We need a small four-axis SCARA arm for integrators who build assembly cells for contract electronics makers. It picks parts off trays, turns them and presses connectors home. Jobs change every week, so these arms get taught in a hurry, run into their end stops and leaned on. We expect to sell about 300 a year. It's a middle-priced product: cost matters, but not more than accuracy.

It carries 3 kg at 400 mm reach. It should also work as close as 200 mm to the shoulder axis, swing at least 110° to either side, turn the part half a turn both ways, and have 130 mm of vertical travel. The tool should manage 5 m/s sideways with the arm stretched and 0.8 m/s up and down, and come back to within ±0.02 mm. It must press down with 100 N, pull with 50 N, and take a 100 N sideways shove on the tool shaft, or where the cables enter the forearm. If power fails, the load mustn't drop, and the operator needs a way to free it. If a joint runs away at full speed, something solid must stop it.

It stands on a plinth, with the work lower down in front. The plinth has four M10 holes, 132 by 179 mm apart, and two 6 mm locating pins 179 mm apart, midway between them. Keep the foot and its fittings within 240 by 280 mm, everything including cables under 750 mm high, and the mass under 20 kg so that one fitter can lift it. Grippers clamp on a 16 mm h7 shaft with 30 mm free. Customers want ten signal wires and three 4 mm air lines on the forearm. The drives sit in a separate cabinet on single-phase 220 V, the motors may total 700 W, and the arm must be IP40.

# The design

## What the brief asks of the joints

I split the 400 mm into links of 150 and 250 mm. With the elbow folded to 138°, the tool comes in to √(150² + 250² − 2·150·250·cos 42°) = 171 mm.

I estimate the stretched arm with 3 kg at 1.33 kg m² about the shoulder and 0.44 kg m² about the elbow. Even if all 12.6 kg beyond the inner link sat at the tool, the shoulder bearing would carry 12.6 × 9.81 × 0.4 = 49 N m, plus 2 N m for the link and 20 N m for the 50 N pull.

The hard cases are a runaway into a stop, and a sideways shove on the extended tool shaft.

## Choices that set the layout

| Question | Taken | Weighed | Why it loses |
|---|---|---|---|
| Joint gearing | strain wave sets | planetary heads | 3 arcmin of play is 0.35 mm at 400 mm |
| Elbow motor | on the elbow | in the base, with belts | saves 0.8 kg × 0.15² = 0.018 kg m², about 1%, and puts belt stretch in the elbow |
| Lift | ball screw | belt hoist | 100 N on an 11.5 mm pulley radius needs 1.15 N m; the motor gives 0.48. The screw needs 0.18 |
| Services | outside conduit | through the joints | the bundle is 27 mm across; the reducer's bore is 16 and holds the output's spigot |
| Base | extrusion | sand casting | a casting needs the same seats milled, and a pattern too |

## Two nearly equal joints

Shoulder and elbow share one construction; the elbow is turned over. A 200 W motor drives a size 20 strain wave set, 80 to 1 at the shoulder and 50 to 1 at the elbow. A preloaded crossed roller bearing carries the arm. On its 64.3 mm roller circle, 71 N m makes 2 × 71 / 0.0643 = 2.2 kN, against a rating of 20.9 kN.

The flexspline's eight M5 screws carry torque by friction: 8 × 7.5 kN × 0.15 × 12 mm = 108 N m, above the 74 N m peak.

| Axis | Motor through gearing | Limit used, rated / peak | What it does |
|---|---|---|---|
| Shoulder | 0.64 × 80 × 0.75 = 38 N m | 34 / 74 N m | 74 / 1.33 = 56 rad/s²; 450°/s in 0.14 s |
| Elbow | 0.64 × 50 × 0.75 = 24 N m | 24 / 56 N m | 56 / 0.44 = 127 rad/s²; 720°/s in 0.10 s |
| Lift | 2π × 0.48 × 0.9 / 0.010 = 271 N | 175 / 520 N | presses 100 N; 1,000 mm/s |
| Roll | (0.48 − 0.27 drag) × 50 = 10.5 N m | 10.5 / 31 N m | 720°/s |

All four speeds need 6,000 rpm, the motors' maximum, so there is no speed in reserve.

## A tool shaft that slides and turns

The hollow 16 mm spline shaft slides through a hollow 50 to 1 reducer. The spline nut sits in the steel bell below it. The screw stands 44 mm beside the shaft and lifts a carriage that holds the shaft's top in a bearing pair.

The offset makes 100 N × 44 mm = 4.4 N m. Each guide rod has two ball bushes 31 mm apart, so each bush carries 71 N of its 372 N. At the 520 N peak it carries 369 N, which leaves nothing over, so the drive's peak must come down.

Both 150 W motors drive through toothed belts. They stand on slotted aluminium bridges, which set belt tension and lead heat into the arm.

## Stopping a runaway

At the shoulder, a dog under the link carries urethane pads that meet a dowelled lug 2° past the ±130° range. Without the motor's rotor, the energy is ½ × 1.33 × 7.85² = 41 J. I estimate 9 kN on the pad, or 4.5 kN of shear on average on the dog's two M6 screws. The push passes 11 mm from the middle of the pair, and this couple adds 3.4 kN to the nearer screw, which takes √((2.4 + 3.4)² + 3.8²) = 6.9 kN. That is 340 MPa on an M6. An M5 would see 490, and class 8.8 shears at about 0.6 × 800 = 480.

The elbow has the same kind of stop: a dog under the arm meets a lug dowelled to the link 2° past ±138°. A full-speed runaway brings ½ × 0.44 × 12.57² = 35 J, again without the rotor, and on the same pads about 9 × √(35 / 41) = 8.3 kN. This dog is narrower, with its screws 17.5 mm apart. The nearer one takes √((1.7 + 2.7)² + 3.8²) = 5.8 kN, or 290 MPa.

A post under the arm, met by the link's flank, would be simpler. But 10 kN acting 30 mm below the arm would tip it on a 12.5 mm radius and pull 24 kN on an M8 screw counted on for 17 kN.

## Materials and processes at 300 a year

| Pieces | Material | Process and its demands |
|---|---|---|
| Base body | aluminium 6063-T6 | extruded: one section end to end, then milled |
| Links, carriage, lift foot and head, motor plates, stop blocks, stop dogs | aluminium 6061-T6 | milled: related bores in one set-up, except in the inner link and the lift head, whose seats face opposite ways |
| Panels, connector plate | aluminium 5052-H32 | laser cut: flat |
| Joint housings, bearing clamps, hub spacers | steel C45 | turned |
| Output flanges | 42CrMo4 | turned |
| Spline carriers, motor flanges | aluminium 6061-T6 | turned: centring faces in one chucking |
| Bell, shaft collar | stainless 303 | turned |
| Bearing caps | steel C45 | laser cut |
| Harness brackets | mild steel S235 | laser cut, two bends |
| Cover, rear cover | PC-ABS | moulded: 2.5 mm walls, draft |
| Stop pads | urethane (TPU) | sawn from strip |
| Buffers, cable grips | nitrile rubber | cut from tube; die cut |
| Circuit boards | FR4 | etched and placed |

Motors, reducers, bearings, screw, spline, belts, conduit and connectors are bought.

## Getting wires past two turning joints

The conduit arches from the rear of the base to the forearm and enters on the elbow axis, so elbow motion twists the bundle and doesn't drag its end. It carries three motor leads, encoder trunk, brake lead, earth, ten user wires and three air tubes. Slit rubber discs grip them at both ends, so finished leads go in with their plugs on.

## Building and servicing

Each joint is built, greased and closed on the bench. The elbow and its stop dog, the roll reducer, spindle and lift go onto the outer arm. The lift foot is tightened from below with the carriage at the bottom, so the tool shaft locates it. The arm is then bolted to the link and the leads are threaded.

A slot down the cover's rear lets it come off without unplugging the conduit. The elbow's dog hangs clear of the link's round end, so it can be changed from below with the arm in place.

## Check against the brief

| Target | Verdict |
|---|---|
| 3 kg at 400 mm | met on torque and bearing load: the upright joints hold no weight, and the bearing takes 2.2 of 20.9 kN |
| Inner radius, swing, turn, travel | met: 171 mm, ±130°, ±360°, 150 mm; folded round behind the base, the arm would meet the conduit, so the controller's limits must keep it out of there. The shaft's tip goes 52 mm below the plinth's top; the buyer must say if that reaches the work |
| 5 m/s and 0.8 m/s | met by gearing: 7.85 × 0.4 + 12.57 × 0.25 = 6.3 m/s, and 1.0 m/s; to be tested loaded |
| ±0.02 mm | to be tested; one shoulder encoder count is 0.0002 mm at the tool |
| Press 100 N, pull 50 N | met: 175 N rated; pulling takes 50 N, plus 29 N for the part, and leaves 96 N for the carriage and shaft |
| 100 N sideways on the shaft | to be tested: 200 mm below the nut it makes 20 N m. The shaft stands that at about 70 MPa and bends about 0.6 mm; the nut and the reducer's bearing are unproven until I check their moment ratings |
| 100 N at the cable entry | to be tested: 113 MPa in each bracket's foot if the plate keeps the tops upright, but the conduit enters 47 mm behind the brackets and also twists them; that twist, and the foot across its screw holes, are still to be worked out |
| Load held, and can be freed | holding, by a spring brake that acts through the lift belt: to be tested. Freeing: met with a 24 V, 1.2 Ah battery in the cabinet, kept charged from the mains, as the release button would otherwise be dead in a power cut. It feeds only the button's wire, so it can't hold the brake open by itself. The brake draws 0.3 A, which gives at most 1.2 / 0.3 = 4 h of pressing. The signal plug must be in, and a hand must hold the load, which can sink |
| Runaway stopped | shoulder and elbow: to be tested at full speed; the nearer screw of each dog sees 340 and 290 MPa, and shears at about 480. Both leave out the rotor and the motor's push, which I must add before release, also for the flexspline's screws. Lift: rubber buffers at both ends, to be tested. Roll: missed, as it has no stop. It needs a loose stop ring, caught between a lug on the bell and a lug under the arm, which leaves a little less than ±360°; the blow on the lugs, the ball spline and the reducer has to be worked out |
| Plinth pattern, tool shaft | screws met: 132 × 179 mm. Pins not shown: both holes are round H7, but their 179 mm has only the general ±0.5 mm, so one must become a slot. Shaft met; 30.5 mm of shaft is free |
| 240 × 280 mm | met: 200 × 239 mm, without the cabinet's plugs; whether these fit in the 70 mm left behind the sockets is to be checked |
| 750 mm high | met: the conduit tops out at 655 mm with the arm stretched, and at about 690 mm with the shoulder at 130°, where its ends come closest. Even creased to a peak, its 870 mm would reach only (870 + 108 + 431) / 2 + 21 = 726 mm |
| 20 kg | to be weighed: I budgeted 16.8 kg, but the links add up to an estimated 18.3 kg |
| 220 V, 700 W | met: 2 × 200 + 2 × 150 W |
| Wires and air lines | met: ten and three |
| IP40 | to be tested |
| Middle price | not costed; two moulds for 300 sets a year weigh on it |

The roll axis also peaks at 31 N m, exactly the ball spline's rating, so I have to lower that limit; a bigger spline shaft wouldn't pass the reducer's 19 mm bore. The conduit's life under shoulder swing needs a test.

I haven't yet drawn the roll's stop ring into the model that follows. It must be settled before I release it.

design.py (build123d, millimetres) builds the pieces and their assembly, and ends with product, the parts list, where each made piece names the folder of its shop programs. Its other words: bodies: what moves as one, the first standing still; joins: how the copies of a body hold; joints: a tree, each at 0 in the pose drawn; stops: copies that meet at the end of a range; couples: gears, screws, belts and cables; cables: drawn only; order: each copy with the way it comes from, and how far; show: about six seconds of the product at work; stands: false if it is held, hung or bolted down; mounted: what a wall, door or bench holds; yearly: how many are made in a year; spec: the ratings, loads, sizes and flows of such a product; drives: what moves each axis; tools: tool points with their payload; unit: two parts of one bought reducer or screw; tolerances: datums, sizes and fits that matter, by piece. Part 1 of 4:

FILE: design.py
"""Four-axis SCARA arm, 3 kg, 400 mm reach."""

import math
from functools import cache

from build123d import *


# ---------------------------------------------------------------- axes
INNER_LINK, OUTER_LINK, STROKE = 150, 250, 150
ELBOW_X = -INNER_LINK
QUILL_X = ELBOW_X - OUTER_LINK
SHOULDER_RANGE, ELBOW_RANGE, ROLL_RANGE = 130, 138, 360
SHOULDER_RATIO, ELBOW_RATIO, ROLL_RATIO, SCREW_LEAD = 80, 50, 50, 10

# ---------------------------------------------------------------- fits and fasteners
FIT = 0.03  # play of a spigot in its H7 bore, taken off the spigot
CLOSE_FIT = 0.01  # the same on the spigots that centre a strain wave set, in H6 bores
LEAD_IN, EDGE = 0.5, 0.3  # chamfers on seats, and on other turned edges
PITCH = {3: 0.5, 4: 0.7, 5: 0.8, 6: 1, 8: 1.25}
TAP_DRILL = {3: 2.5, 4: 3.3, 5: 4.2, 6: 5, 8: 6.8}
CLEAR = {3: 3.4, 4: 4.5, 5: 5.5, 6: 6.6, 8: 9, 10: 11}
COUNTERBORE = {3: 6, 4: 8, 5: 9, 6: 11, 8: 14, 10: 17}
CAP_HEAD = {3: (5.5, 2.5), 4: (7, 3), 5: (8.5, 4), 6: (10, 5), 8: (13, 6)}  # ISO 4762: head, key
BUTTON_HEAD = {3: (5.7, 1.65, 2), 4: (7.6, 2.2, 2.5), 5: (9.5, 2.75, 3), 6: (10.5, 3.3, 4)}  # ISO 7380: head, height, key
HEAD_FLANGE = {3: (6.9, 0.7), 4: (9.4, 0.8)}  # ISO 7380-2: flange, and its thickness
SUNK_HEAD = {3: 6.72, 4: 8.96, 5: 11.2, 6: 13.44}  # ISO 10642
DRILL_POINT = 140
REAM_STOCK, REAM_RUN_OUT = 0.2, 1
RING_GAP, PAIR_GAP = 0.2, 0.4  # left open behind a clamp, so that it presses a bearing ring, or a pair, at any tolerance


def bolt_circle(diameter, count, start=0, x=0):
    angles = [math.radians(start + 360 * k / count) for k in range(count)]
    return [(x + diameter / 2 * math.cos(a), diameter / 2 * math.sin(a)) for a in angles]


def both_sides(xs, y):
    return [(x, side * y) for x in xs for side in (-1, 1)]


def polar(radius, angle):
    return radius * math.cos(math.radians(angle)), radius * math.sin(math.radians(angle))


# ---------------------------------------------------------------- base
BASE_FRONT, BASE_REAR, BASE_W, BASE_H = -61, 122, 156, 133
BASE_MID = (BASE_FRONT + BASE_REAR) / 2
BASE_WALL, BASE_FLOOR, BASE_ROOF, BASE_COVE = 7.5, 6, 15, 16
FOOT_W, FOOT_H, FOOT_CORNER = 200, 25, 5
FOOT_HOLES = both_sides((BASE_MID - 66, BASE_MID + 66), 89.5)  # four M10 cap screws to the table, 132 x 179
FOOT_COUNTERBORE = 10
FOOT_PINS, FOOT_PIN_D, FOOT_PIN_DEPTH = both_sides((BASE_MID,), 89.5), 6, 10  # H7 holes for the table's locating pins
GROOVES, GROOVE_FIRST, GROOVE_PITCH, GROOVE_W, GROOVE_DEPTH = 10, 35.5, 10, 2, 1
PANEL_T, PANEL_W, PANEL_H, PANEL_CORNER, PANEL_GAP = 3, 147, 125, 3, 0.5
PANEL_SCREWS = [(y, z) for y in (-68, 68) for z in (6.5, 121)]
PANEL_THREAD = 6.5
BASE_RECESS = 4
ELBOW_FITTING_Z, POWER_SOCKET_AT, SIGNAL_SOCKET_AT = 70, (-52, 74), (-52, 44)  # on the rear panel: y, z
REAR_USER_AT, REAR_AIR_AT = (52, 100), [(52, z) for z in (74, 54, 34)]
REAR_EARTH_AT, CLIP_STUD_AT, STUD_D, STUD_L, BATTERY_BOARD_Z = (18, 106), (-35, 91.5), 4, 12, 27
BASE_EARTH_AT = (0, 35)  # on the floor, under the shoulder's bore

# ---------------------------------------------------------------- shoulder and elbow joint
# z runs from the face that seats on the base or the outer arm toward the output.
JOINT_FLANGE_D, JOINT_BODY_D, JOINT_PILOT_D = 107, 86, 80
JOINT_RECESS_D = JOINT_FLANGE_D + 0.5
CARRIER_FLANGE_T, JOINT_FLANGE_TOP, HOUSING_TOP, JOINT_H = 4, 13, 29.5, 30
HOUSING_Z = CARRIER_FLANGE_T
RING_PINCH = 0.02  # the carrier's spigot is faced to the measured bearing, so that it pinches the outer ring as the flanges seat
JOINT_PCD, JOINT_BOLTS = 96, 10
JOINT_HOLES = bolt_circle(JOINT_PCD, JOINT_BOLTS)
JOINT_DOWEL_AT, JOINT_DOWEL_D, JOINT_DOWEL_L, JOINT_DOWEL_DEPTH = (0, -JOINT_PCD / 2), 4, 14, 6  # clocks the housing to the base or arm
ELBOW_SUNK = 5.2  # the elbow's bolt heads lie below the flange face
CARRIER_HOLES, CARRIER_THREAD = bolt_circle(JOINT_PCD, 5, 18), 5.5
CARRIER_RECESS_D, CARRIER_BORE = 67, 53  # room for the bearing's inner ring and for the flexspline
ROLLER_BORE, ROLLER_OD, ROLLER_W, ROLLER_PITCH, ROLLER_D = 50, 80, 13, 64.3, 4.9  # crossed roller bearing
ROLLER_Z = 7
ROLLER_TOP = ROLLER_Z + ROLLER_W
SEAL_OD, SEAL_W, SEAL_TOP = 72, 7, 27.5
OUTPUT_D, OUTPUT_PILOT, OUTPUT_NOSE_D, OUTPUT_THREAD = 60, 2, 33, 10
OUTPUT_TOP = JOINT_H + OUTPUT_PILOT
OUTPUT_HOLES = bolt_circle(42, 8)
OUTPUT_DOWEL_AT, OUTPUT_DOWEL_D, DOWEL_L, DOWEL_DEPTH = (10, 0), 5, 12, 7
CLAMP_D, CLAMP_T, CLAMP_SPIGOT, CLAMP_THREAD = 58, 3, 3, 7
CLAMP_Z, CLAMP_HOLES = ROLLER_Z - CLAMP_T, bolt_circle(43, 8, 22.5)
ZERO_PIN_AT, ZERO_PIN_D, ZERO_PIN_DEPTH, ZERO_PIN_MOUTH = (39.5, 0), 4, 4, 7  # a pin through the link into the housing finds each joint's zero
# Cup-type strain wave set, size 20, with an Oldham coupling in its wave generator's keyed hub
SPLINE_OD, SPLINE_W, SPLINE_PD, CUP_L, CUP_BOSS_D, CUP_BORE, CUP_BOSS_T = 70, 7.5, 50.8, 21.3, 32, 16, 4.3
SPLINE_HOLES, CUP_HOLES = bolt_circle(62, 12), bolt_circle(24, 8)
CUP_Z = 3
SPLINE_Z = CUP_Z - CUP_L
SPLINE_BACK = SPLINE_Z - SPLINE_W
WAVE_W = SPLINE_W - 0.3
WAVE_BACK = SPLINE_Z - WAVE_W
SPLINE_THREAD, CUP_THREAD = 7.5, 9.5
CUP_SCREW, CUP_SCREW_L = 5, 12  # class 12.9, tightened to 9 N m
# The cup's screws carry the torque. Two spring pins back them up, and give by what the holes of cup and flange are out of place.
CUP_DOWEL_TURN, CUP_DOWEL_D, CUP_DOWEL_L, CUP_DOWEL_DEPTH = 22.5, 3, 8, 5
CUP_DOWELS = bolt_circle(27, 2, CUP_DOWEL_TURN)
SPRING_PIN_WALL, SPRING_PIN_CHAMFER, SPRING_PIN_SLOT = 0.6, 0.6, 0.36  # ISO 8752, as fitted
HOUSING_RING, HOUSING_GLAND_W, HOUSING_GLAND_H = 1.5, 2, 1.2  # O-ring cord, and its gland above the carrier's flange
FACE_RING, FACE_GLAND_W, FACE_GLAND_H = 1, 1.3, 0.8  # O-rings on both faces of the circular spline and round the motor's pilot
SPLINE_RING_BORE, SPLINE_GLAND_D = 54, 56.2  # inside the screws, so that no hole passes the rings
MOTOR_FLANGE_D, MOTOR_FLANGE_T, MOTOR_SKIRT, MOTOR_FLANGE_SUNK, MOTOR_THREAD = 79, 15, 2.5, 8.5, 7.6
SKIRT_Z = SPLINE_BACK + MOTOR_SKIRT
CARRIER_END = SKIRT_Z + 0.5
MOTOR_Z = SPLINE_BACK - MOTOR_FLANGE_T
HUB_D, HUB_L, HUB_Z = 21, 20.1, SPLINE_BACK - 4.7
HUB_END = HUB_Z + HUB_L
SPACER_D, END_WASHER_D, END_WASHER_T = 15, 16, 2  # the hub is clamped between them

# ---------------------------------------------------------------- servo motors
# Flange sizes of the 60 and 40 mm servo frames: square, corner circle, pilot, bolt circle, shaft, key, end thread.
SERVO_200 = dict(size=60, corners=78, pilot=50, pilot_h=3, pcd=70, shaft=11, shaft_l=30, key=4, key_l=16, key_hub=1.8, end=4,
                 length=53, stator=54, rotor=30)
SERVO_150 = dict(size=40, corners=54, pilot=30, pilot_h=2.5, pcd=46, shaft=8, shaft_l=25, key=3, key_l=14, key_hub=1.4, end=3,
                 length=64, stator=35, rotor=18)
SERVO_FLANGE_T, SERVO_SHOULDER, SERVO_END_WALL, ENCODER_L, BRAKE_L, KEY_FROM_END = 6, 4, 9, 20, 30, 2
PLUG_H, PLUG_W, PLUG_L, PLUG_Y = 7, 10, 14, 6
SPACER_Z = MOTOR_Z + SERVO_SHOULDER

# ---------------------------------------------------------------- inner link and stops
SHOULDER_Z = BASE_H - BASE_RECESS
LINK_Z, LINK_W, LINK_T = SHOULDER_Z + JOINT_H, 95, 32
LINK_COUNTERBORE, LINK_EDGE = 13, 0.5
LINK_POCKET_X, LINK_POCKET_L, LINK_POCKET_W, LINK_POCKET_DEPTH, LINK_POCKET_R = -95, 38, 72, 18, 9
BLOCK_IN, BLOCK_OUT, BLOCK_ANGLE, BLOCK_H, BLOCK_SUNK, BLOCK_THREAD = 55, 75, 35, 10, 5.5, 9
LUG_OUT, LUG_ANGLE, LUG_H = 71, 6.5, 25
BLOCK_HOLES = [polar(65, side * 22) for side in (-1, 1)]  # one block on the base and one on the link, each of which stops its joint by its lug
BLOCK_DOWELS, BLOCK_DOWEL_D = [polar(65, side * 11) for side in (-1, 1)], 5
BLOCK_DOWEL_ZONE = 0.012  # both dowels share the blow, so their holes are round and held to this position in base, link and block
# A dog under the link, and a narrower one under the arm, carry a pad of 95 Shore A urethane at each end, which meets the lug 2 degrees past the range.
PAD_H, PAD_W, PAD_IN, PAD_ANGLE, PAD_OVERRUN = 10, 16, 54, 9, 2
DOG_ANGLE, ELBOW_DOG_ANGLE = (180 - limit - PAD_OVERRUN - LUG_ANGLE - 2 * PAD_ANGLE for limit in (SHOULDER_RANGE, ELBOW_RANGE))
DOG_HOLES, ELBOW_DOG_HOLES = ([polar(63, side * angle) for side in (-1, 1)] for angle in (13, 8))
DOG_SCREW, DOG_THREAD = 6, 11.5  # class 8.8

# ---------------------------------------------------------------- outer arm; x and z as in the robot
ELBOW_Z = LINK_Z + LINK_T + JOINT_H
ARM_Z, ARM_SHOULDER_Z, ARM_TOP, ARM_W, FLARE_BLEND = 218, 235.5, 246, 90, 20
ARM_REAR_X, RIM_W = -146, 88.4  # centre of the rim's round end, and its width inside the cover
ELBOW_STEP_X = ELBOW_X - 31
ELBOW_TURN = 90  # the elbow's housing is turned so that its bolts miss the side holes
ELBOW_BOLTS, ELBOW_THREAD = bolt_circle(JOINT_PCD, JOINT_BOLTS, ELBOW_TURN, ELBOW_X), 9.6
ELBOW_DOWEL_AT = (ELBOW_X + JOINT_PCD / 2, 0)
ELBOW_ZERO_PIN_AT, LINK_ZERO_PIN_AT = polar(ZERO_PIN_AT[0], 180 - ELBOW_TURN), (ELBOW_X - ZERO_PIN_AT[0], 0)  # in the housing, and under it in the link
CHANNEL_W, CHANNEL_END, CHANNEL_FLOOR, CHANNEL_R = 48, -208, 230, 9  # room for the pulleys' hubs and the shafts' ends; the holes of the elbow's dog come out in its floor
SIDE_HOLES_X, SIDE_HOLES_Z, SIDE_THREAD = (-301, -187), 226, 6  # M4, for the user's brackets
COVER_SCREWS_X, COVER_SCREWS_Z, COVER_THREAD = (-392.5, -279.5, -166.5), 241, 6.5
ARM_THREAD = 9.5
ARM_EARTH_AT = (-265.5, -34)

# ---------------------------------------------------------------- roll axis
ROLL_FLANGE_D, ROLL_FLANGE_T, ROLL_BODY_D, ROLL_BODY_H = 80, 6, 62, 18  # hollow strain wave unit, size 17
ROLL_NECK_D, ROLL_NECK_Z, ROLL_OUTPUT_D, ROLL_OUTPUT_Z = 60, 207, 63, 198
ROLL_INPUT_D, ROLL_INPUT_BORE, ROLL_SCREW_Z = 25, 19, 229
ROLL_HOLES = bolt_circle(74, 12)
BELL_HOLES = [polar(27, 18 * k) for k in range(20) if k % 5 != 1]  # 16 of 20 places, as on the reducer's output
BELL_D, BELL_TOP, BELL_TAPER_TOP, BELL_TAPER_END, NECK_D, NECK_END, BELL_SCREW_Z = 72, 202.5, 179.5, 165, 45, 139.5, 183
NUT_D, NUT_L, NUT_KEY, NUT_KEY_L, NUT_KEY_SUNK = 31, 50, 3.5, 17.5, 2  # cylindrical ball spline nut, size 16 (LT16)
NUT_Z = ROLL_OUTPUT_Z - NUT_L - 0.1  # it is shut in between the bell's lip and the reducer's output
NUT_SEAT_D = NUT_D + 0.02  # leaves a film for the retaining compound that takes the play out of nut and key
NUT_KEYWAY = NUT_D / 2 - NUT_KEY_SUNK + NUT_KEY + 0.2
NUT_LIP_D, NECK_RECESS_D, NECK_RECESS_TOP = 27, 36, 146  # the recess lets the collar rise while the upper buffers work
BELL_RELIEF_D, BELL_RELIEF_Z = 46, 184
QUILL_D, QUILL_BORE, QUILL_TIP, QUILL_GROOVE = 16, 11, 98, 1.2  # the tool clamps on 16 h7 x 30 with a flat
FLAT_DEPTH, FLAT_Z, FLAT_L = 1, 115, 10  # roll is zero when the flat lies parallel to the arm's flank
COLLAR_D, COLLAR_H, COLLAR_Z, COLLAR_TURN = 35, 10, 128.5, 152  # lift is zero when a 1 mm gauge fits between it and the neck's end
COLLAR_SLIT, COLLAR_SCREW_X, COLLAR_SEAT, COLLAR_POCKET_D = 1.5, 11.5, 4, 7.5

# ---------------------------------------------------------------- belts
BELT_PITCH, BELT_W, BELT_BACK, BELT_LAND = 3, 9, 0.8, 0.38  # HTD 3M
BELT_TOOTH = [(0.35, 1.14), (0.65, 0.94), (0.87, 0.55), (1.1, 0)]
LIFT_TEETH, LIFT_BELT_TEETH, ROLL_TEETH, ROLL_BELT_TEETH = 24, 64, 40, 150  # equal pulleys; the lift belt runs inside the roll belt
# Each pulley has one flange: under the belt on the driven pulleys, over it on the motors', which are lowered into their belts.
PULLEY_Z, PULLEY_HUB_L, PULLEY_FLANGE_T, PULLEY_FACE, PULLEY_GROOVE = 237.3, 7.5, 1.2, 10.3, 1.28
PULLEY_L = PULLEY_HUB_L + PULLEY_FLANGE_T + PULLEY_FACE
MOTOR_PULLEY_Z = PULLEY_Z + PULLEY_FLANGE_T
BELT_Z = PULLEY_Z + PULLEY_L - PULLEY_FACE / 2
TUNNEL_W, TUNNEL_H = 43, 12  # the belts' way under the lift's foot and the motor plates
SCREW_X = QUILL_X + 44
LIFT_MOTOR_X = SCREW_X + (LIFT_BELT_TEETH - LIFT_TEETH) * BELT_PITCH / 2
ROLL_MOTOR_X = QUILL_X + (ROLL_BELT_TEETH - ROLL_TEETH) * BELT_PITCH / 2
# Each motor plate is an aluminium bridge whose feet lead the motor's heat into bare seats on the arm.
MOTOR_PLATE_L, MOTOR_PLATE_W, MOTOR_PLATE_H, MOTOR_PLATE_R, MOTOR_DECK_W, MOTOR_FOOT_T = 46, 74, 18, 4, 52, 8
MOTOR_PLATE_SLOTS, TENSION_TRAVEL = both_sides((-14, 14), 31), 4
TENSION_SCREWS = [(motor + x, y) for motor in (ROLL_MOTOR_X, LIFT_MOTOR_X) for x, y in MOTOR_PLATE_SLOTS]
ARM_MOTOR_Z = ARM_TOP + MOTOR_PLATE_H

# ---------------------------------------------------------------- lift axis, about the ball screw
LIFT_FOOT_L, LIFT_W, LIFT_FOOT_H, LIFT_WING_H, LIFT_BOSS_W, LIFT_CORNER = 36, 80, 34, 16, 30, 3
LIFT_FOOT_TOP, LIFT_WING_TOP = ARM_TOP + LIFT_FOOT_H, ARM_TOP + LIFT_WING_H
# The quill locates the foot: its screws, from under the arm, are tightened with the carriage at the bottom of the stroke.
LIFT_FOOT_HOLES, LIFT_FOOT_SUNK, LIFT_FOOT_THREAD = both_sides((-12, 12), 34), 8, 11.5
RODS, ROD_D, ROD_GRIP = both_sides((0,), 28.5), 10, 4
# The screw's and the quill's bearings come as matched pairs, which have their preload once both rings are clamped.
THRUST_BEARING, QUILL_BEARING, TAIL_BEARING = (10, 26, 8), (15, 32, 9), (8, 22, 7)  # 7000, 7002 and 608: bore, outside, width
THRUST_SHOULDER_D, QUILL_SHOULDER_D = 23, 28
THRUST_DEPTH, QUILL_DEPTH = (2 * size[2] - PAIR_GAP for size in (THRUST_BEARING, QUILL_BEARING))
THRUST_Z, THRUST_TOP = LIFT_FOOT_TOP - THRUST_DEPTH, LIFT_FOOT_TOP + PAIR_GAP
CAP_T, CAP_THREAD = 3, 6.5
THRUST_CAP_T, THRUST_CAP_BORE, THRUST_CAP_HOLES = 4, 18, both_sides((-14, 14), 11)  # its bore clears the bearing's inner ring
# The buffers, of 85 Shore A, stand 1 beyond each end of the stroke and can give 5.9 before any metal meets; 4.5 takes 7 J.
BUFFER_D, BUFFER_T, OVERRUN = 20, 10, 1
RUBBER_SQUEEZE = 0.8  # on the diameter, where a rubber piece holds by its own grip
# Each ear of the carriage holds two ball bushes, 31 apart, as a couple against the thrust's offset from the quill.
BUSH_OD, BUSH_L, BUSH_LIP_D, BUSH_LIP = 19, 29, 13, 2  # LM10UU
EAR_H, EAR_R, EAR_DROP, EAR_GAP = 62, 12, 20, 32
EAR_Z = LIFT_WING_TOP + BUFFER_T + OVERRUN + STROKE
EAR_TOP = EAR_Z + EAR_H
CARRIAGE_Z, CARRIAGE_H, CARRIAGE_R, CARRIAGE_BLEND = EAR_Z + EAR_DROP, 32, 23.5, 9
CARRIAGE_TOP = CARRIAGE_Z + CARRIAGE_H
QUILL_CAP_HOLES = bolt_circle(39, 4, 45)
SCREW_D, BALL_NUT_D, BALL_NUT_L, BALL_NUT_FLANGE_D, BALL_NUT_FLANGE_T, BALL_NUT_FLATS = 12, 24, 40, 40, 10, 30
BALL_NUT_HOLES, BALL_NUT_THREAD = bolt_circle(32, 4, 45), 11.5
SCREW_END_D, SCREW_END_Z, SCREW_TAIL, SCREW_COLLAR_D, SCREW_COLLAR_TOP = 8, 237, 9, 14, THRUST_TOP + 3
HEAD_Z, HEAD_L, HEAD_H = EAR_TOP + OVERRUN + BUFFER_T, 30, 11
TAIL_LIP, TAIL_LIP_D, TAIL_FLOAT = 1.5, 19, 0.5
SCREW_TOP = HEAD_Z + TAIL_LIP + TAIL_FLOAT
ROD_Z, ROD_TOP = ARM_TOP + ROD_GRIP, HEAD_Z + HEAD_H - ROD_GRIP
SHIM_D, SHIM_T = 20, 1
QUILL_SEAT, QUILL_CAP_Z = CARRIAGE_TOP - QUILL_DEPTH, CARRIAGE_TOP + PAIR_GAP
QUILL_TOP = QUILL_CAP_Z + 7
KM0, KM2 = (10, 0.75, 18, 13.5, 4), (15, 1, 25, 20, 5)  # slotted lock nuts: thread, pitch, outside, face, width

# ---------------------------------------------------------------- cover and harness
COVER_W, COVER_WALL, COVER_Z, BAND_W, BAND_TOP, BAND_BEVEL = 91.6, 2.5, 236, 94, 254.5, 1
DRAFT = 0.5  # of the cover's upright walls
COVER_TOP, COVER_STEP_Z, SLOPE_TOP_X, SLOPE_FOOT_X, SLOPE_R, COVER_EDGE_R = 511, 426, -328, -297.5, 7, 2.5
COVER_INNER_R, RIB_T, RIBS_X = 1, 1.4, (-385, -330, -275, -220, -165)
SCREW_PAD_W, SCREW_PAD_T, REAR_PAD_W = 11, 0.25, 38  # pads inside the band, on which the screws press it to the rim
# The cover lifts off past the conduit by a slot down its rear end. The rear cover fills it, and ties its edges by two pegs.
SLOT_X, SLOT_W, SEAM, REAR_COVER_TURN = -128, 50, 0.2, 17
LIP_W, LIP_ROOT, LIP_T, LIP_Z, LIP_TOP = 8, 2, 2, 256, 419.5
LIP_PLAN_W = COVER_W - 2 * (COVER_WALL + SEAM)
# The rear cover is moulded lying; its roof, lips and shelves thin toward the deck, from this x on their sides and this radius on their faces.
RIB_DRAFT, RIB_DRAFT_X, RIB_DRAFT_R = 1, -113, 39
PEGS, PEG_D, PEG_HOLE, PEG_L = both_sides((-121.5,), 27), 3, 3.2, 7.5
NOSE_SUNK, NOSE_BEVEL = 2.5, 2.2
NOSE_LINE = [(-374.5, COVER_TOP + 5), (-376.5, 443), (-385, 375), (-396, 341), (-413, 313), (-432, 299), (-448, 297)]  # x, z
DECK_T, DECK_W, DECK_FRONT, DECK_CORNER, DECK_GAP = 3, 74, -246, 6, 0.4  # the connector plate in the cover's step
DECK_Z = COVER_STEP_Z - DECK_T
USER_SOCKET_X, AIR_AT, BUTTON_X = -189, [(-211, y) for y in (-18, 0, 18)], -233
DECK_STANDOFF_D, DECK_STANDOFF_L = 7.1, 16  # M4, clinched into the brackets
BRACKET_X, BRACKET_Y, BRACKET_T, BRACKET_BEND, BRACKET_FLANGE = -197, 40, 3, 3, 18
BRACKET_H = DECK_Z - DECK_STANDOFF_L + BRACKET_T - ARM_TOP
BRACKET_FOOT_L, BRACKET_TOP_L, BRACKET_WAIST, BRACKET_SHOULDER = 26, 80, 25, 85
BRACKET_HOLE_Y, BRACKET_FOOT_HOLES, BRACKET_TOP_HOLES = 30, (-6, 6), (-28, 28)
BRACKET_WINDOW = (44, 44, 128, 6)  # width, height, middle and corner
DECK_SCREWS = both_sides([BRACKET_X + x for x in BRACKET_TOP_HOLES], BRACKET_HOLE_Y)
BRACKET_SCREWS = both_sides([BRACKET_X + x for x in BRACKET_FOOT_HOLES], BRACKET_HOLE_Y)
CONDUIT_D, CONDUIT_X, CONDUIT_THREAD, FITTING_D, FITTING_BORE, FITTING_H, FITTING_TAIL = 42.5, 152, 40, 51, 32, 17, 12
CONDUIT_FOOT_Z = 122
# The conduit's cables and tubes, clockwise round the middle one, with their diameters
LANE_D = {"air 2": 4, "earth": 3, "brake": 3.5, "trunk": 5, "air 3": 4, "user": 4.4, "air 1": 4, "lift": 5, "roll": 5, "elbow": 5}
LANES = dict(zip(LANE_D, [(0, 0), *[polar(10.8, 70 - 40 * k) for k in range(9)]]))  # across, and toward the inside of the arch
GRIP_T, GRIPS, GRIP_PINCH, GRIP_SLIT = 3, 3, 0.4, 0.4  # the stack of slit rubber discs that holds them in each fitting
COUPLER_L, COUPLER_W, COUPLERS = 28, 10, {"lift": (66, -56, 63), "roll": (66, -56, 74), "elbow": (66, -56, 85)}  # in the base
SOCKET_D, SOCKET_L, SOCKET_THREAD, SOCKET_TAIL = 24, 27, 20, 16
USER_THREAD, USER_H, USER_TAIL, AIR_THREAD, AIR_H, AIR_TAIL, BUTTON_TAIL, AIR_TUBE = 16, 14, 12, 12, 15, 14, 20, 4
PANEL_PLAY = 0.3  # of a fitting in its hole
BOARD_T, BOARD_L, BOARD_CORNER, BOARD_HOLE, STANDOFF_D, STANDOFF_L, HEADER_H = 1.6, 70, 2, 3.2, 4.2, 10, 6
ARM_BOARD_W, ARM_BOARD_Z, ARM_BOARD_HOLES = 42, 372, both_sides((-31, 31), 17)
ARM_HEADERS = {"trunk": (13, 10), "supply": (-4, 10), "button": (-13, 10), "brake": (-21, 10), "lift": (-17, -10), "roll": (0, -10), "elbow": (17, -10)}
BATTERY_BOARD_W, BATTERY_BOARD_HOLES = 34, both_sides((-31, 31), 13)
BATTERY_HEADERS = {"signal": (11, -9), "shoulder": (-14, -9), "trunk": (-12, 9), "cell": (9, 9), "spare": (19, 9), "brake": (-27, 0)}
CELL_D, CELL_L, CLIP_T, CLIP_W, CLIP_REACH = 14.4, 50, 1.2, 10, 14.5  # ER14505
LUG_T, LUG_REACH, LUG_RISE = 0.8, 8.5, 12  # earth ring terminal

UP = (Align.CENTER, Align.CENTER, Align.MIN)
DOWN = (Align.CENTER, Align.CENTER, Align.MAX)


# ================================================================ half sections of the turned pieces: diameter, z, chamfer
HOUSING_SECTION = [
    (ROLLER_OD + 2 * HOUSING_GLAND_W, HOUSING_Z), (JOINT_FLANGE_D, HOUSING_Z, EDGE), (JOINT_FLANGE_D, JOINT_FLANGE_TOP, EDGE),
    (JOINT_BODY_D, JOINT_FLANGE_TOP), (JOINT_BODY_D, HOUSING_TOP, LEAD_IN), (OUTPUT_D + 2, HOUSING_TOP, EDGE), (OUTPUT_D + 2, SEAL_TOP),
    (SEAL_OD, SEAL_TOP), (SEAL_OD, ROLLER_TOP, LEAD_IN), (ROLLER_OD, ROLLER_TOP), (ROLLER_OD, CARRIER_FLANGE_T + HOUSING_GLAND_H, EDGE),
    (ROLLER_OD + 2 * HOUSING_GLAND_W, CARRIER_FLANGE_T + HOUSING_GLAND_H)]
CARRIER_TOP, CARRIER_SPIGOT_D = ROLLER_Z + RING_PINCH, ROLLER_OD - CLOSE_FIT
CARRIER_SECTION = [
    (SPLINE_OD, CARRIER_END, LEAD_IN), (JOINT_PILOT_D - FIT, CARRIER_END, LEAD_IN), (JOINT_PILOT_D - FIT, 0), (JOINT_FLANGE_D, 0, EDGE),
    (JOINT_FLANGE_D, CARRIER_FLANGE_T), (CARRIER_SPIGOT_D, CARRIER_FLANGE_T), (CARRIER_SPIGOT_D, CARRIER_TOP, LEAD_IN),
    (CARRIER_RECESS_D, CARRIER_TOP, EDGE), (CARRIER_RECESS_D, CUP_Z), (CARRIER_BORE, CUP_Z), (CARRIER_BORE, SPLINE_Z + FACE_GLAND_H, EDGE),
    (SPLINE_GLAND_D, SPLINE_Z + FACE_GLAND_H), (SPLINE_GLAND_D, SPLINE_Z), (SPLINE_OD, SPLINE_Z)]
CLAMP_TOP = ROLLER_Z + CLAMP_SPIGOT
CLAMP_SECTION = [(OUTPUT_NOSE_D + 1, CLAMP_Z, EDGE), (CLAMP_D, CLAMP_Z, EDGE), (CLAMP_D, ROLLER_Z, EDGE), (ROLLER_BORE - FIT, ROLLER_Z),
                 (ROLLER_BORE - FIT, CLAMP_TOP, LEAD_IN), (OUTPUT_NOSE_D + 1, CLAMP_TOP, EDGE)]
OUTPUT_STEP = CLAMP_TOP + RING_GAP
OUTPUT_SECTION = [
    (0, 0), (CUP_BORE - CLOSE_FIT, 0, LEAD_IN), (CUP_BORE - CLOSE_FIT, CUP_Z), (OUTPUT_NOSE_D, CUP_Z, EDGE), (OUTPUT_NOSE_D, OUTPUT_STEP),
    (ROLLER_BORE, OUTPUT_STEP, LEAD_IN), (ROLLER_BORE, ROLLER_TOP), (OUTPUT_D - FIT, ROLLER_TOP, 1), (OUTPUT_D - FIT, OUTPUT_TOP, LEAD_IN), (0, OUTPUT_TOP)]
MOTOR_GLAND_D = SERVO_200["pilot"] + 2 * FACE_GLAND_W
MOTOR_FLANGE_SECTION = [
    (SERVO_200["pilot"], MOTOR_Z + FACE_GLAND_H, EDGE), (MOTOR_GLAND_D, MOTOR_Z + FACE_GLAND_H), (MOTOR_GLAND_D, MOTOR_Z), (MOTOR_FLANGE_D, MOTOR_Z, LEAD_IN),
    (MOTOR_FLANGE_D, SKIRT_Z, EDGE), (SPLINE_OD, SKIRT_Z, EDGE), (SPLINE_OD, SPLINE_BACK), (SPLINE_GLAND_D, SPLINE_BACK),
    (SPLINE_GLAND_D, SPLINE_BACK - FACE_GLAND_H), (SERVO_200["pilot"], SPLINE_BACK - FACE_GLAND_H)]
SPACER_SECTION = [(SERVO_200["shaft"], SPACER_Z, EDGE), (SPACER_D, SPACER_Z, EDGE), (SPACER_D, HUB_Z, EDGE), (SERVO_200["shaft"], HUB_Z, EDGE)]
BELL_SECTION = [
    (NECK_RECESS_D, NECK_END, EDGE), (NECK_D, NECK_END, LEAD_IN), (NECK_D, BELL_TAPER_END), (BELL_D, BELL_TAPER_TOP), (BELL_D, BELL_TOP, 1),
    (ROLL_OUTPUT_D, BELL_TOP, EDGE), (ROLL_OUTPUT_D, ROLL_OUTPUT_Z), (BELL_RELIEF_D, ROLL_OUTPUT_Z, EDGE), (BELL_RELIEF_D, BELL_RELIEF_Z), (NUT_SEAT_D, BELL_RELIEF_Z, LEAD_IN),
    (NUT_SEAT_D, NUT_Z), (NUT_LIP_D, NUT_Z), (NUT_LIP_D, NECK_RECESS_TOP, EDGE), (NECK_RECESS_D, NECK_RECESS_TOP)]
COLLAR_SECTION = [(QUILL_D, 0, EDGE), (COLLAR_D, 0, LEAD_IN), (COLLAR_D, COLLAR_H, LEAD_IN), (QUILL_D, COLLAR_H, EDGE)]


def chamfered(section):
    """The corners of a half section as radius and z, with its chamfers drawn out."""
    plain, points = [Vector(p[0] / 2, p[1]) for p in section], []
    for k, corner in enumerate(section):
        here, beside = plain[k], (plain[k - 1], plain[(k + 1) % len(plain)])
        points += [here + (other - here).normalized() * corner[2] for other in beside] if len(corner) > 2 else [here]
    return [(p.X, p.Y) for p in points]


def half_section(section):
    with BuildSketch(Plane.XZ) as sketch:
        with BuildLine():
            Polyline(*chamfered(section), close=True)
        make_face()
    return sketch.sketch


# ================================================================ hole features; they cut down from the current locations
def from_above(points, z):
    return [Location((x, y, z)) for x, y in points]


def from_below(points, z):
    return [Location((x, y, z), (180, 0, 0)) for x, y in points]


def from_sides(xs, y, z):
    return [Location((x, side * y, z), (-90 * side, 0, 0)) for x in xs for side in (-1, 1)]


def point_length(d):
    return d / 2 / math.tan(math.radians(DRILL_POINT / 2))


def core_depth(size, depth):
    """Depth of the tap drill's full diameter under a thread of that depth."""
    return round(depth + 1.5 * PITCH[size] + 0.1, 1)


def stepped_hole(d, depth, core, core_end):
    cutter = half_section([(0, 0), (d, 0), (d, -depth), (core, -depth), (core, -core_end), (0, -core_end - point_length(core))])
    add(Solid.revolve(cutter.face(), 360, Axis.Z), mode=Mode.SUBTRACT)


def tapped_hole(size, depth):
    stepped_hole(size, depth, TAP_DRILL[size], core_depth(size, depth))


def reamed_hole(d, depth):
    stepped_hole(d, depth, d - REAM_STOCK, depth + REAM_RUN_OUT)


def plain_hole(d, depth):
    Cylinder(d / 2, depth, align=DOWN, mode=Mode.SUBTRACT)


def seat(d, depth):
    """A bore with a lead-in."""
    plain_hole(d, depth)
    Cone(d / 2, d / 2 + LEAD_IN, LEAD_IN, align=DOWN, mode=Mode.SUBTRACT)


def counterbored_hole(size, sunk, through):
    CounterBoreHole(CLEAR[size] / 2, COUNTERBORE[size] / 2, sunk, through)


def countersunk_hole(through, size=3):
    plain_hole(CLEAR[size], through)
    Cone(CLEAR[size] / 2, SUNK_HEAD[size] / 2, (SUNK_HEAD[size] - CLEAR[size]) / 2, align=DOWN, mode=Mode.SUBTRACT)


def keyway(width, reach, start, end):
    """Broached through a bore on the z axis, toward +x."""
    with Locations((0, 0, start)):
        Box(reach, width, end - start, align=(Align.MIN, Align.CENTER, Align.MIN), mode=Mode.SUBTRACT)


# ================================================================ base
def base_section(stock=0):
    """The extruded section, in y and z; stock is left on the top and the underside for facing."""
    with BuildSketch() as section:
        with Locations((0, -stock)):
            Rectangle(BASE_W, BASE_H + 2 * stock, align=(Align.CENTER, Align.MIN))
            Rectangle(FOOT_W, FOOT_H + stock, align=(Align.CENTER, Align.MIN))
        with Locations((0, BASE_FLOOR)):
            RectangleRounded(BASE_W - 2 * BASE_WALL, BASE_H - BASE_ROOF - BASE_FLOOR, BASE_COVE, align=(Align.CENTER, Align.MIN), mode=Mode.SUBTRACT)
        with Locations(*[(side * BASE_W / 2, GROOVE_FIRST + k * GROOVE_PITCH) for side in (-1, 1) for k in range(GROOVES)]):
            Rectangle(2 * GROOVE_DEPTH, GROOVE_W, mode=Mode.SUBTRACT)
    return section.sketch


BASE_ENDS = [Plane((BASE_FRONT, 0, 0), x_dir=(0, -1, 0), z_dir=(-1, 0, 0)), Plane.YZ.offset(BASE_REAR)]


def panel_recess():
    """It runs out at the underside."""
    with BuildSketch() as recess:
        with Locations((0, PANEL_H + 2 * PANEL_GAP)):
            RectangleRounded(PANEL_W + 2 * PANEL_GAP, BASE_H, PANEL_CORNER + PANEL_GAP, align=(Align.CENTER, Align.MAX))
    return recess.sketch


def make_base_body():
    with BuildPart() as base:
        extrude(Plane.YZ.offset(BASE_FRONT) * base_section(), amount=BASE_REAR - BASE_FRONT, dir=(1, 0, 0))
        fillet([e for e in base.edges().filter_by(Axis.Z) if abs(e.center().Y) > FOOT_W / 2 - 1], FOOT_CORNER)
        for end in BASE_ENDS:  # the panels lie flush in both ends
            extrude(end * panel_recess(), amount=-PANEL_T, mode=Mode.SUBTRACT)
            with Locations(*[end.location * place for place in from_above(PANEL_SCREWS, -PANEL_T)]):
                tapped_hole(3, PANEL_THREAD)
        with Locations((0, 0, BASE_H)):
            plain_hole(JOINT_RECESS_D, BASE_RECESS)
        with Locations((0, 0, SHOULDER_Z)):
            seat(JOINT_PILOT_D, BASE_ROOF)
        with Locations(*from_above(JOINT_HOLES + BLOCK_HOLES, BASE_H)):
            plain_hole(5, BASE_ROOF + 1)
        with Locations((*JOINT_DOWEL_AT, SHOULDER_Z)):
            reamed_hole(JOINT_DOWEL_D, JOINT_DOWEL_DEPTH)
        with Locations(*from_above(BLOCK_DOWELS, BASE_H)):
            reamed_hole(BLOCK_DOWEL_D, DOWEL_DEPTH)
        with Locations(*from_below(FOOT_PINS, 0)):
            reamed_hole(FOOT_PIN_D, FOOT_PIN_DEPTH)
        with Locations(*from_above(FOOT_HOLES, FOOT_H)):
            plain_hole(COUNTERBORE[10], FOOT_COUNTERBORE)
            plain_hole(CLEAR[10], FOOT_H)
        with Locations(*from_below([BASE_EARTH_AT], 0)):
            plain_hole(4, BASE_FLOOR)
    return base.part


def panel_outline():
    with BuildSketch() as outline:
        with Locations((0, PANEL_GAP)):
            RectangleRounded(PANEL_W, PANEL_H, PANEL_CORNER, align=(Align.CENTER, Align.MIN))
    return outline.sketch


def make_front_panel():
    with BuildPart() as panel:
        extrude(panel_outline(), amount=PANEL_T)
        with Locations(*from_above(PANEL_SCREWS, PANEL_T)):
            countersunk_hole(PANEL_T)
    return panel.part


REAR_STANDOFFS = [(-x, BATTERY_BOARD_Z + y) for x, y in BATTERY_BOARD_HOLES]
REAR_STUDS = [REAR_EARTH_AT, CLIP_STUD_AT]


def rear_panel_blank():
    with BuildSketch() as blank:
        add(panel_outline())
        for places, thread in (([(0, ELBOW_FITTING_Z)], CONDUIT_THREAD), ([POWER_SOCKET_AT, SIGNAL_SOCKET_AT], SOCKET_THREAD),
                               ([REAR_USER_AT], USER_THREAD), (REAR_AIR_AT, AIR_THREAD)):
            with Locations(*places):
                Circle((thread + PANEL_PLAY) / 2, mode=Mode.SUBTRACT)
    return blank.sketch


def make_rear_panel():
    with BuildPart() as panel:
        extrude(rear_panel_blank(), amount=PANEL_T)
        with Locations(*from_above(PANEL_SCREWS, PANEL_T)):
            countersunk_hole(PANEL_T)
        with Locations(*from_above(REAR_STANDOFFS, PANEL_T)):
            plain_hole(STANDOFF_D, PANEL_T)
        with Locations(*from_above(REAR_STUDS, PANEL_T)):
            plain_hole(STUD_D, PANEL_T)
    return panel.part


# ================================================================ shoulder and elbow joint
def make_shoulder_housing():
    with BuildPart() as housing:
        revolve(half_section(HOUSING_SECTION), Axis.Z)
        with Locations(*from_above(JOINT_HOLES, JOINT_FLANGE_TOP)):
            plain_hole(CLEAR[5], JOINT_FLANGE_TOP)
        with Locations(*from_below(CARRIER_HOLES, HOUSING_Z)):
            tapped_hole(3, CARRIER_THREAD)
        with Locations(*from_below([JOINT_DOWEL_AT], HOUSING_Z)):
            reamed_hole(JOINT_DOWEL_D, JOINT_DOWEL_DEPTH)
        with Locations((*ZERO_PIN_AT, HOUSING_TOP)):
            reamed_hole(ZERO_PIN_D, ZERO_PIN_DEPTH)
    return housing.part


def make_elbow_housing():
    with BuildPart() as housing:
        revolve(half_section(HOUSING_SECTION), Axis.Z)
        with Locations(*from_above(JOINT_HOLES, JOINT_FLANGE_TOP)):
            plain_hole(COUNTERBORE[5], ELBOW_SUNK)
            plain_hole(CLEAR[5], JOINT_FLANGE_TOP)
        with Locations(*from_below(CARRIER_HOLES, HOUSING_Z)):
            tapped_hole(3, CARRIER_THREAD)
        with Locations(*from_below([JOINT_DOWEL_AT], HOUSING_Z)):
            reamed_hole(JOINT_DOWEL_D, JOINT_DOWEL_DEPTH)
        with Locations((*ELBOW_ZERO_PIN_AT, HOUSING_TOP)):
            reamed_hole(ZERO_PIN_D, ZERO_PIN_DEPTH)
    return housing.part


def make_spline_carrier():
    with BuildPart() as carrier:
        revolve(half_section(CARRIER_SECTION), Axis.Z)
        with Locations(*from_below(JOINT_HOLES, 0)):
            plain_hole(CLEAR[5], CARRIER_FLANGE_T)
        with Locations(*from_below([JOINT_DOWEL_AT], 0)):
            plain_hole(CLEAR[JOINT_DOWEL_D], CARRIER_FLANGE_T)
        with Locations(*from_below(CARRIER_HOLES, 0)):
            countersunk_hole(CARRIER_FLANGE_T)
        with Locations(*from_below(SPLINE_HOLES, SPLINE_Z)):
            tapped_hole(3, SPLINE_THREAD)
    return carrier.part


def make_output_flange():
    with BuildPart() as flange:
        revolve(half_section(OUTPUT_SECTION), Axis.Z)
        with Locations(*from_above(OUTPUT_HOLES, OUTPUT_TOP)):
            tapped_hole(8, OUTPUT_THREAD)
        with Locations((*OUTPUT_DOWEL_AT, OUTPUT_TOP)):
            reamed_hole(OUTPUT_DOWEL_D, DOWEL_DEPTH)
        with Locations(*from_below(CLAMP_HOLES, OUTPUT_STEP)):
            tapped_hole(3, CLAMP_THREAD)
        with Locations(*from_below(CUP_HOLES, CUP_Z)):
            tapped_hole(CUP_SCREW, CUP_THREAD)
        with Locations(*from_below(CUP_DOWELS, CUP_Z)):
            reamed_hole(CUP_DOWEL_D, CUP_DOWEL_DEPTH)
    return flange.part


def ring_blank(outside, bore):
    with BuildSketch() as blank:
        Circle(outside / 2)
        Circle(bore / 2, mode=Mode.SUBTRACT)
    return blank.sketch


def make_bearing_clamp():
    with BuildPart() as clamp:
        revolve(half_section(CLAMP_SECTION), Axis.Z)
        with Locations(*from_below(CLAMP_HOLES, CLAMP_Z)):
            countersunk_hole(CLAMP_TOP - CLAMP_Z)
    return clamp.part


def servo_holes(servo):
    return bolt_circle(servo["pcd"], 4, 45)


def make_motor_flange():
    with BuildPart() as flange:
        revolve(half_section(MOTOR_FLANGE_SECTION), Axis.Z)
        with Locations(*from_below(SPLINE_HOLES, MOTOR_Z)):
            counterbored_hole(3, MOTOR_FLANGE_SUNK, MOTOR_FLANGE_T)
        with Locations(*from_below(servo_holes(SERVO_200), MOTOR_Z)):
            tapped_hole(4, MOTOR_THREAD)
    return flange.part


def make_hub_spacer():
    with BuildPart() as spacer:
        revolve(half_section(SPACER_SECTION), Axis.Z)
    return spacer.part


# ================================================================ inner link and stops
def link_outline():
    with BuildSketch() as outline:
        with Locations((ELBOW_X / 2, 0)):
            SlotCenterToCenter(INNER_LINK, LINK_W)
    return outline.sketch


def link_pocket():
    with BuildSketch() as outline:
        with Locations((LINK_POCKET_X, 0)):
            RectangleRounded(LINK_POCKET_L, LINK_POCKET_W, LINK_POCKET_R)
    return outline.sketch


def at_elbow(points):
    return [(ELBOW_X + x, y) for x, y in points]


LINK_DOG_HOLES = [(-x, y) for x, y in DOG_HOLES]


def make_inner_link():
    with BuildPart() as link:
        extrude(link_outline(), amount=LINK_T)
        chamfer(link.edges().filter_by(Plane.XY), LINK_EDGE)
        with Locations(*from_below([(0, 0)], 0), *from_above([(ELBOW_X, 0)], LINK_T)):
            seat(OUTPUT_D, OUTPUT_PILOT)
        with Locations(*from_above(OUTPUT_HOLES, LINK_T), *from_below(at_elbow(OUTPUT_HOLES), 0)):
            counterbored_hole(8, LINK_COUNTERBORE, LINK_T)
        with Locations(*from_below([OUTPUT_DOWEL_AT], OUTPUT_PILOT), *from_above(at_elbow([OUTPUT_DOWEL_AT]), LINK_T - OUTPUT_PILOT)):
            reamed_hole(OUTPUT_DOWEL_D, DOWEL_DEPTH)
        with Locations((*ZERO_PIN_AT, LINK_T), *from_below([LINK_ZERO_PIN_AT], 0)):
            CounterBoreHole(ZERO_PIN_D / 2, ZERO_PIN_MOUTH / 2, LINK_T / 2, LINK_T)
        with Locations(*from_above(at_elbow(BLOCK_HOLES), LINK_T)):
            tapped_hole(5, BLOCK_THREAD)
        with Locations(*from_above(at_elbow(BLOCK_DOWELS), LINK_T)):
            reamed_hole(BLOCK_DOWEL_D, DOWEL_DEPTH)
        with Locations(*from_below(LINK_DOG_HOLES, 0)):
            tapped_hole(DOG_SCREW, DOG_THREAD)
        extrude(link_pocket(), amount=LINK_POCKET_DEPTH, mode=Mode.SUBTRACT)
    return link.part


def stop_sector(outside, angle):
    """A part of a ring round the joint, reaching that angle to each side of +x."""
    with BuildSketch() as outline:
        add(ring_blank(2 * outside, 2 * BLOCK_IN))
        Polygon((0, 0), polar(2 * outside, -angle), polar(2 * outside, angle), align=None, mode=Mode.INTERSECT)
    return outline.sketch


def make_stop_block():
    with BuildPart() as block:
        extrude(stop_sector(BLOCK_OUT, BLOCK_ANGLE), amount=BLOCK_H)
        with Locations(*from_above(BLOCK_HOLES, BLOCK_H)):
            counterbored_hole(5, BLOCK_SUNK, BLOCK_H)
        extrude(stop_sector(LUG_OUT, LUG_ANGLE), amount=LUG_H)
        with Locations(*from_below(BLOCK_DOWELS, 0)):
            reamed_hole(BLOCK_DOWEL_D, DOWEL_DEPTH)
    return block.part


def padded_dog(angle, holes):
    with BuildPart() as dog:
        extrude(stop_sector(LUG_OUT, angle), amount=PAD_H)
        with Locations(*from_below(holes, 0)):
            countersunk_hole(PAD_H, DOG_SCREW)
    return dog.part


def make_stop_dog():
    return padded_dog(DOG_ANGLE, DOG_HOLES)


def make_elbow_dog():
    return padded_dog(ELBOW_DOG_ANGLE, ELBOW_DOG_HOLES)

def make_stop_pad():
    """Its mitred ends point at the joint's axis."""
    slope = math.tan(math.radians(PAD_ANGLE))
    with BuildPart() as pad:
        with BuildSketch():
            Polygon(*[(x, side * x * slope) for x, side in ((PAD_IN, -1), (PAD_IN + PAD_W, -1), (PAD_IN + PAD_W, 1), (PAD_IN, 1))], align=None)
        extrude(amount=PAD_H)
    return pad.part


# ================================================================ outer arm
def arm_outline():
    with BuildSketch() as outline:
        with Locations(((QUILL_X + ELBOW_X) / 2, 0)):
            SlotCenterToCenter(OUTER_LINK, ARM_W)
        with Locations((ELBOW_X, 0)):
            Circle(JOINT_FLANGE_D / 2)
        fillet([v for v in outline.vertices() if QUILL_X + 1 < v.X < ELBOW_X], FLARE_BLEND)
    return outline.sketch


def cover_plan(width, z=0):
    with BuildSketch(Plane.XY.offset(z)) as plan:
        with Locations(((QUILL_X + ARM_REAR_X) / 2, 0)):
            SlotCenterToCenter(ARM_REAR_X - QUILL_X, width)
    return plan.sketch


def channel_outline():
    with BuildSketch() as outline:
        with Locations((QUILL_X, 0)):
            RectangleRounded(CHANNEL_END - QUILL_X, CHANNEL_W, CHANNEL_R, align=(Align.MIN, Align.CENTER))
    return outline.sketch


def at_quill(points):
    return [(QUILL_X + x, y) for x, y in points]


def at_screw(points):
    return [(SCREW_X + x, y) for x, y in points]


ARM_TOP_THREADS = TENSION_SCREWS + BRACKET_SCREWS + [ARM_EARTH_AT]


def from_rear(radius):
    """The places of the rear cover's screws, at that radius from the centre of the rim's round end."""
    return [Pos(ARM_REAR_X, 0, COVER_SCREWS_Z) * Rot(Z=side * REAR_COVER_TURN) * Location((radius, 0, 0), (0, 90, 0)) for side in (-1, 1)]


def make_outer_arm():
    with BuildPart() as arm:
        extrude(Pos(Z=ARM_Z) * arm_outline(), amount=ARM_SHOULDER_Z - ARM_Z)
        extrude(cover_plan(RIM_W, ARM_SHOULDER_Z), amount=ARM_TOP - ARM_SHOULDER_Z)
        chamfer(arm.edges().group_by(Axis.Z)[-1], LEAD_IN)
        with BuildSketch(Plane.XY.offset(ARM_Z)):  # the step in which the elbow's flange sits
            with Locations((ELBOW_X, 0)):
                Circle(JOINT_RECESS_D / 2)
            with Locations((ELBOW_STEP_X, 0)):
                Rectangle(JOINT_FLANGE_D, 2 * JOINT_FLANGE_D, align=(Align.MIN, Align.CENTER))
        extrude(amount=ELBOW_Z - ARM_Z, mode=Mode.SUBTRACT)
        extrude(Pos(Z=CHANNEL_FLOOR) * channel_outline(), amount=ARM_TOP - CHANNEL_FLOOR, mode=Mode.SUBTRACT)  # the belts' channel
        for x, z, d, depth in ((ELBOW_X, ELBOW_Z, JOINT_PILOT_D, ARM_TOP - ELBOW_Z), (QUILL_X, ARM_Z, ROLL_BODY_D, ARM_TOP - ARM_Z)):
            with Locations(*from_below([(x, 0)], z)):
                seat(d, depth)
        with Locations(*from_below([(ELBOW_X - x, y) for x, y in ELBOW_DOG_HOLES], ARM_Z)):  # tapped through into the channel
            plain_hole(DOG_SCREW, CHANNEL_FLOOR - ARM_Z + 1)
        with Locations(*from_below([ELBOW_DOWEL_AT], ELBOW_Z)):
            reamed_hole(JOINT_DOWEL_D, JOINT_DOWEL_DEPTH)
        with Locations(*from_below(ELBOW_BOLTS, ELBOW_Z)):
            tapped_hole(5, ELBOW_THREAD)
        with Locations(*from_above(at_quill(ROLL_HOLES), ARM_TOP)):
            counterbored_hole(3, ARM_TOP - ROLL_SCREW_Z, ARM_TOP - ARM_Z)
        with Locations(*from_above(ARM_TOP_THREADS, ARM_TOP)):
            tapped_hole(4, ARM_THREAD)
        with Locations(*from_below(at_screw(LIFT_FOOT_HOLES), ARM_Z)):
            counterbored_hole(4, LIFT_FOOT_SUNK, ARM_TOP - ARM_Z)
        with Locations(*from_sides(SIDE_HOLES_X, ARM_W / 2, SIDE_HOLES_Z)):
            tapped_hole(4, SIDE_THREAD)
        with Locations(*from_sides(COVER_SCREWS_X[:2], RIM_W / 2, COVER_SCREWS_Z)):
            tapped_hole(3, COVER_THREAD)
        with Locations(*from_sides(COVER_SCREWS_X[2:], RIM_W / 2, COVER_SCREWS_Z), *from_rear(RIM_W / 2)):  # these run through into the elbow's bore
            plain_hole(3, 2 * COVER_THREAD)
    return arm.part


def motor_plate_outline():
    with BuildSketch() as outline:
        RectangleRounded(MOTOR_PLATE_L, MOTOR_PLATE_W, MOTOR_PLATE_R)
    return outline.sketch


def make_motor_plate():
    with BuildPart() as plate:
        extrude(motor_plate_outline(), amount=MOTOR_FOOT_T)
        Box(MOTOR_PLATE_L, MOTOR_DECK_W, MOTOR_PLATE_H, align=UP)
        Box(MOTOR_PLATE_L, TUNNEL_W, TUNNEL_H, align=UP, mode=Mode.SUBTRACT)
        with BuildSketch():
            with Locations(*MOTOR_PLATE_SLOTS):
                SlotCenterToCenter(TENSION_TRAVEL, CLEAR[4])
        extrude(amount=MOTOR_FOOT_T, mode=Mode.SUBTRACT)
        with Locations((0, 0, MOTOR_PLATE_H)):
            seat(SERVO_150["pilot"], MOTOR_PLATE_H - TUNNEL_H)
        with Locations(*from_above(servo_holes(SERVO_150), MOTOR_PLATE_H)):
            plain_hole(4, MOTOR_PLATE_H - TUNNEL_H)
    return plate.part


# ================================================================ roll axis
def make_spindle_bell():
    with BuildPart() as bell:
        revolve(half_section(BELL_SECTION), Axis.Z)
        with Locations(*from_below(BELL_HOLES, BELL_TAPER_END)):
            plain_hole(COUNTERBORE[3], BELL_SCREW_Z - BELL_TAPER_END)
            plain_hole(CLEAR[3], ROLL_OUTPUT_Z - BELL_TAPER_END)
        keyway(NUT_KEY, NUT_KEYWAY, NECK_RECESS_TOP, BELL_RELIEF_Z)
    return bell.part


COLLAR_SCREW = Location((COLLAR_SCREW_X, COLLAR_SEAT, COLLAR_H / 2), (-90, 0, 0))


def make_shaft_collar():
    with BuildPart() as collar:
        revolve(half_section(COLLAR_SECTION), Axis.Z)
        Box(COLLAR_D, COLLAR_SLIT, COLLAR_H, align=(Align.MIN, Align.CENTER, Align.MIN), mode=Mode.SUBTRACT)
        with Locations(COLLAR_SCREW):
            Cylinder(COLLAR_POCKET_D / 2, COLLAR_D, align=UP, mode=Mode.SUBTRACT)
            plain_hole(CLEAR[4], COLLAR_SEAT)
            plain_hole(4, COLLAR_D)
    return collar.part


# ================================================================ lift axis
def lift_outline(length):
    with BuildSketch() as outline:
        RectangleRounded(length, LIFT_W, LIFT_CORNER)
    return outline.sketch


def make_lift_foot():
    with BuildPart() as foot:
        extrude(lift_outline(LIFT_FOOT_L), amount=LIFT_WING_H)
        Box(LIFT_FOOT_L, LIFT_BOSS_W, LIFT_FOOT_H, align=UP)  # the carriage's ears come down beside it
        Box(LIFT_FOOT_L, TUNNEL_W, TUNNEL_H, align=UP, mode=Mode.SUBTRACT)
        with Locations((0, 0, LIFT_FOOT_H)):
            seat(THRUST_BEARING[1], THRUST_DEPTH)
            plain_hole(THRUST_SHOULDER_D, LIFT_FOOT_H)
        with Locations(*from_above(RODS, LIFT_WING_H)):
            seat(ROD_D, LIFT_WING_H - ROD_GRIP)
        with Locations(*from_below(RODS, 0)):
            countersunk_hole(ROD_GRIP, 4)
        with Locations(*from_below(LIFT_FOOT_HOLES, 0)):
            tapped_hole(4, LIFT_FOOT_THREAD)
        with Locations(*from_above(THRUST_CAP_HOLES, LIFT_FOOT_H)):
            tapped_hole(3, CAP_THREAD)
    return foot.part


def thrust_cap_blank():
    with BuildSketch() as blank:
        RectangleRounded(LIFT_FOOT_L, LIFT_BOSS_W, LIFT_CORNER)
        Circle(THRUST_CAP_BORE / 2, mode=Mode.SUBTRACT)
    return blank.sketch


def make_thrust_cap():
    with BuildPart() as cap:
        extrude(thrust_cap_blank(), amount=THRUST_CAP_T)
        with Locations(*from_above(THRUST_CAP_HOLES, THRUST_CAP_T)):
            plain_hole(CLEAR[3], THRUST_CAP_T)
    return cap.part


def make_lift_head():
    with BuildPart() as head:
        extrude(lift_outline(HEAD_L), amount=HEAD_H)
        with Locations((0, 0, HEAD_H)):
            seat(TAIL_BEARING[1], HEAD_H - TAIL_LIP)
            plain_hole(TAIL_LIP_D, HEAD_H)
        with Locations(*from_below(RODS, 0)):
            seat(ROD_D, HEAD_H - ROD_GRIP)
        with Locations(*from_above(RODS, HEAD_H)):
            countersunk_hole(ROD_GRIP, 4)
    return head.part


CARRIAGE_NOSE = (QUILL_X - SCREW_X, 0)
CARRIAGE_QUILL_HOLES = [(CARRIAGE_NOSE[0] + x, y) for x, y in QUILL_CAP_HOLES]


def ears_outline():
    with BuildSketch() as outline:
        SlotOverall(LIFT_W, 2 * EAR_R, rotation=90)
    return outline.sketch
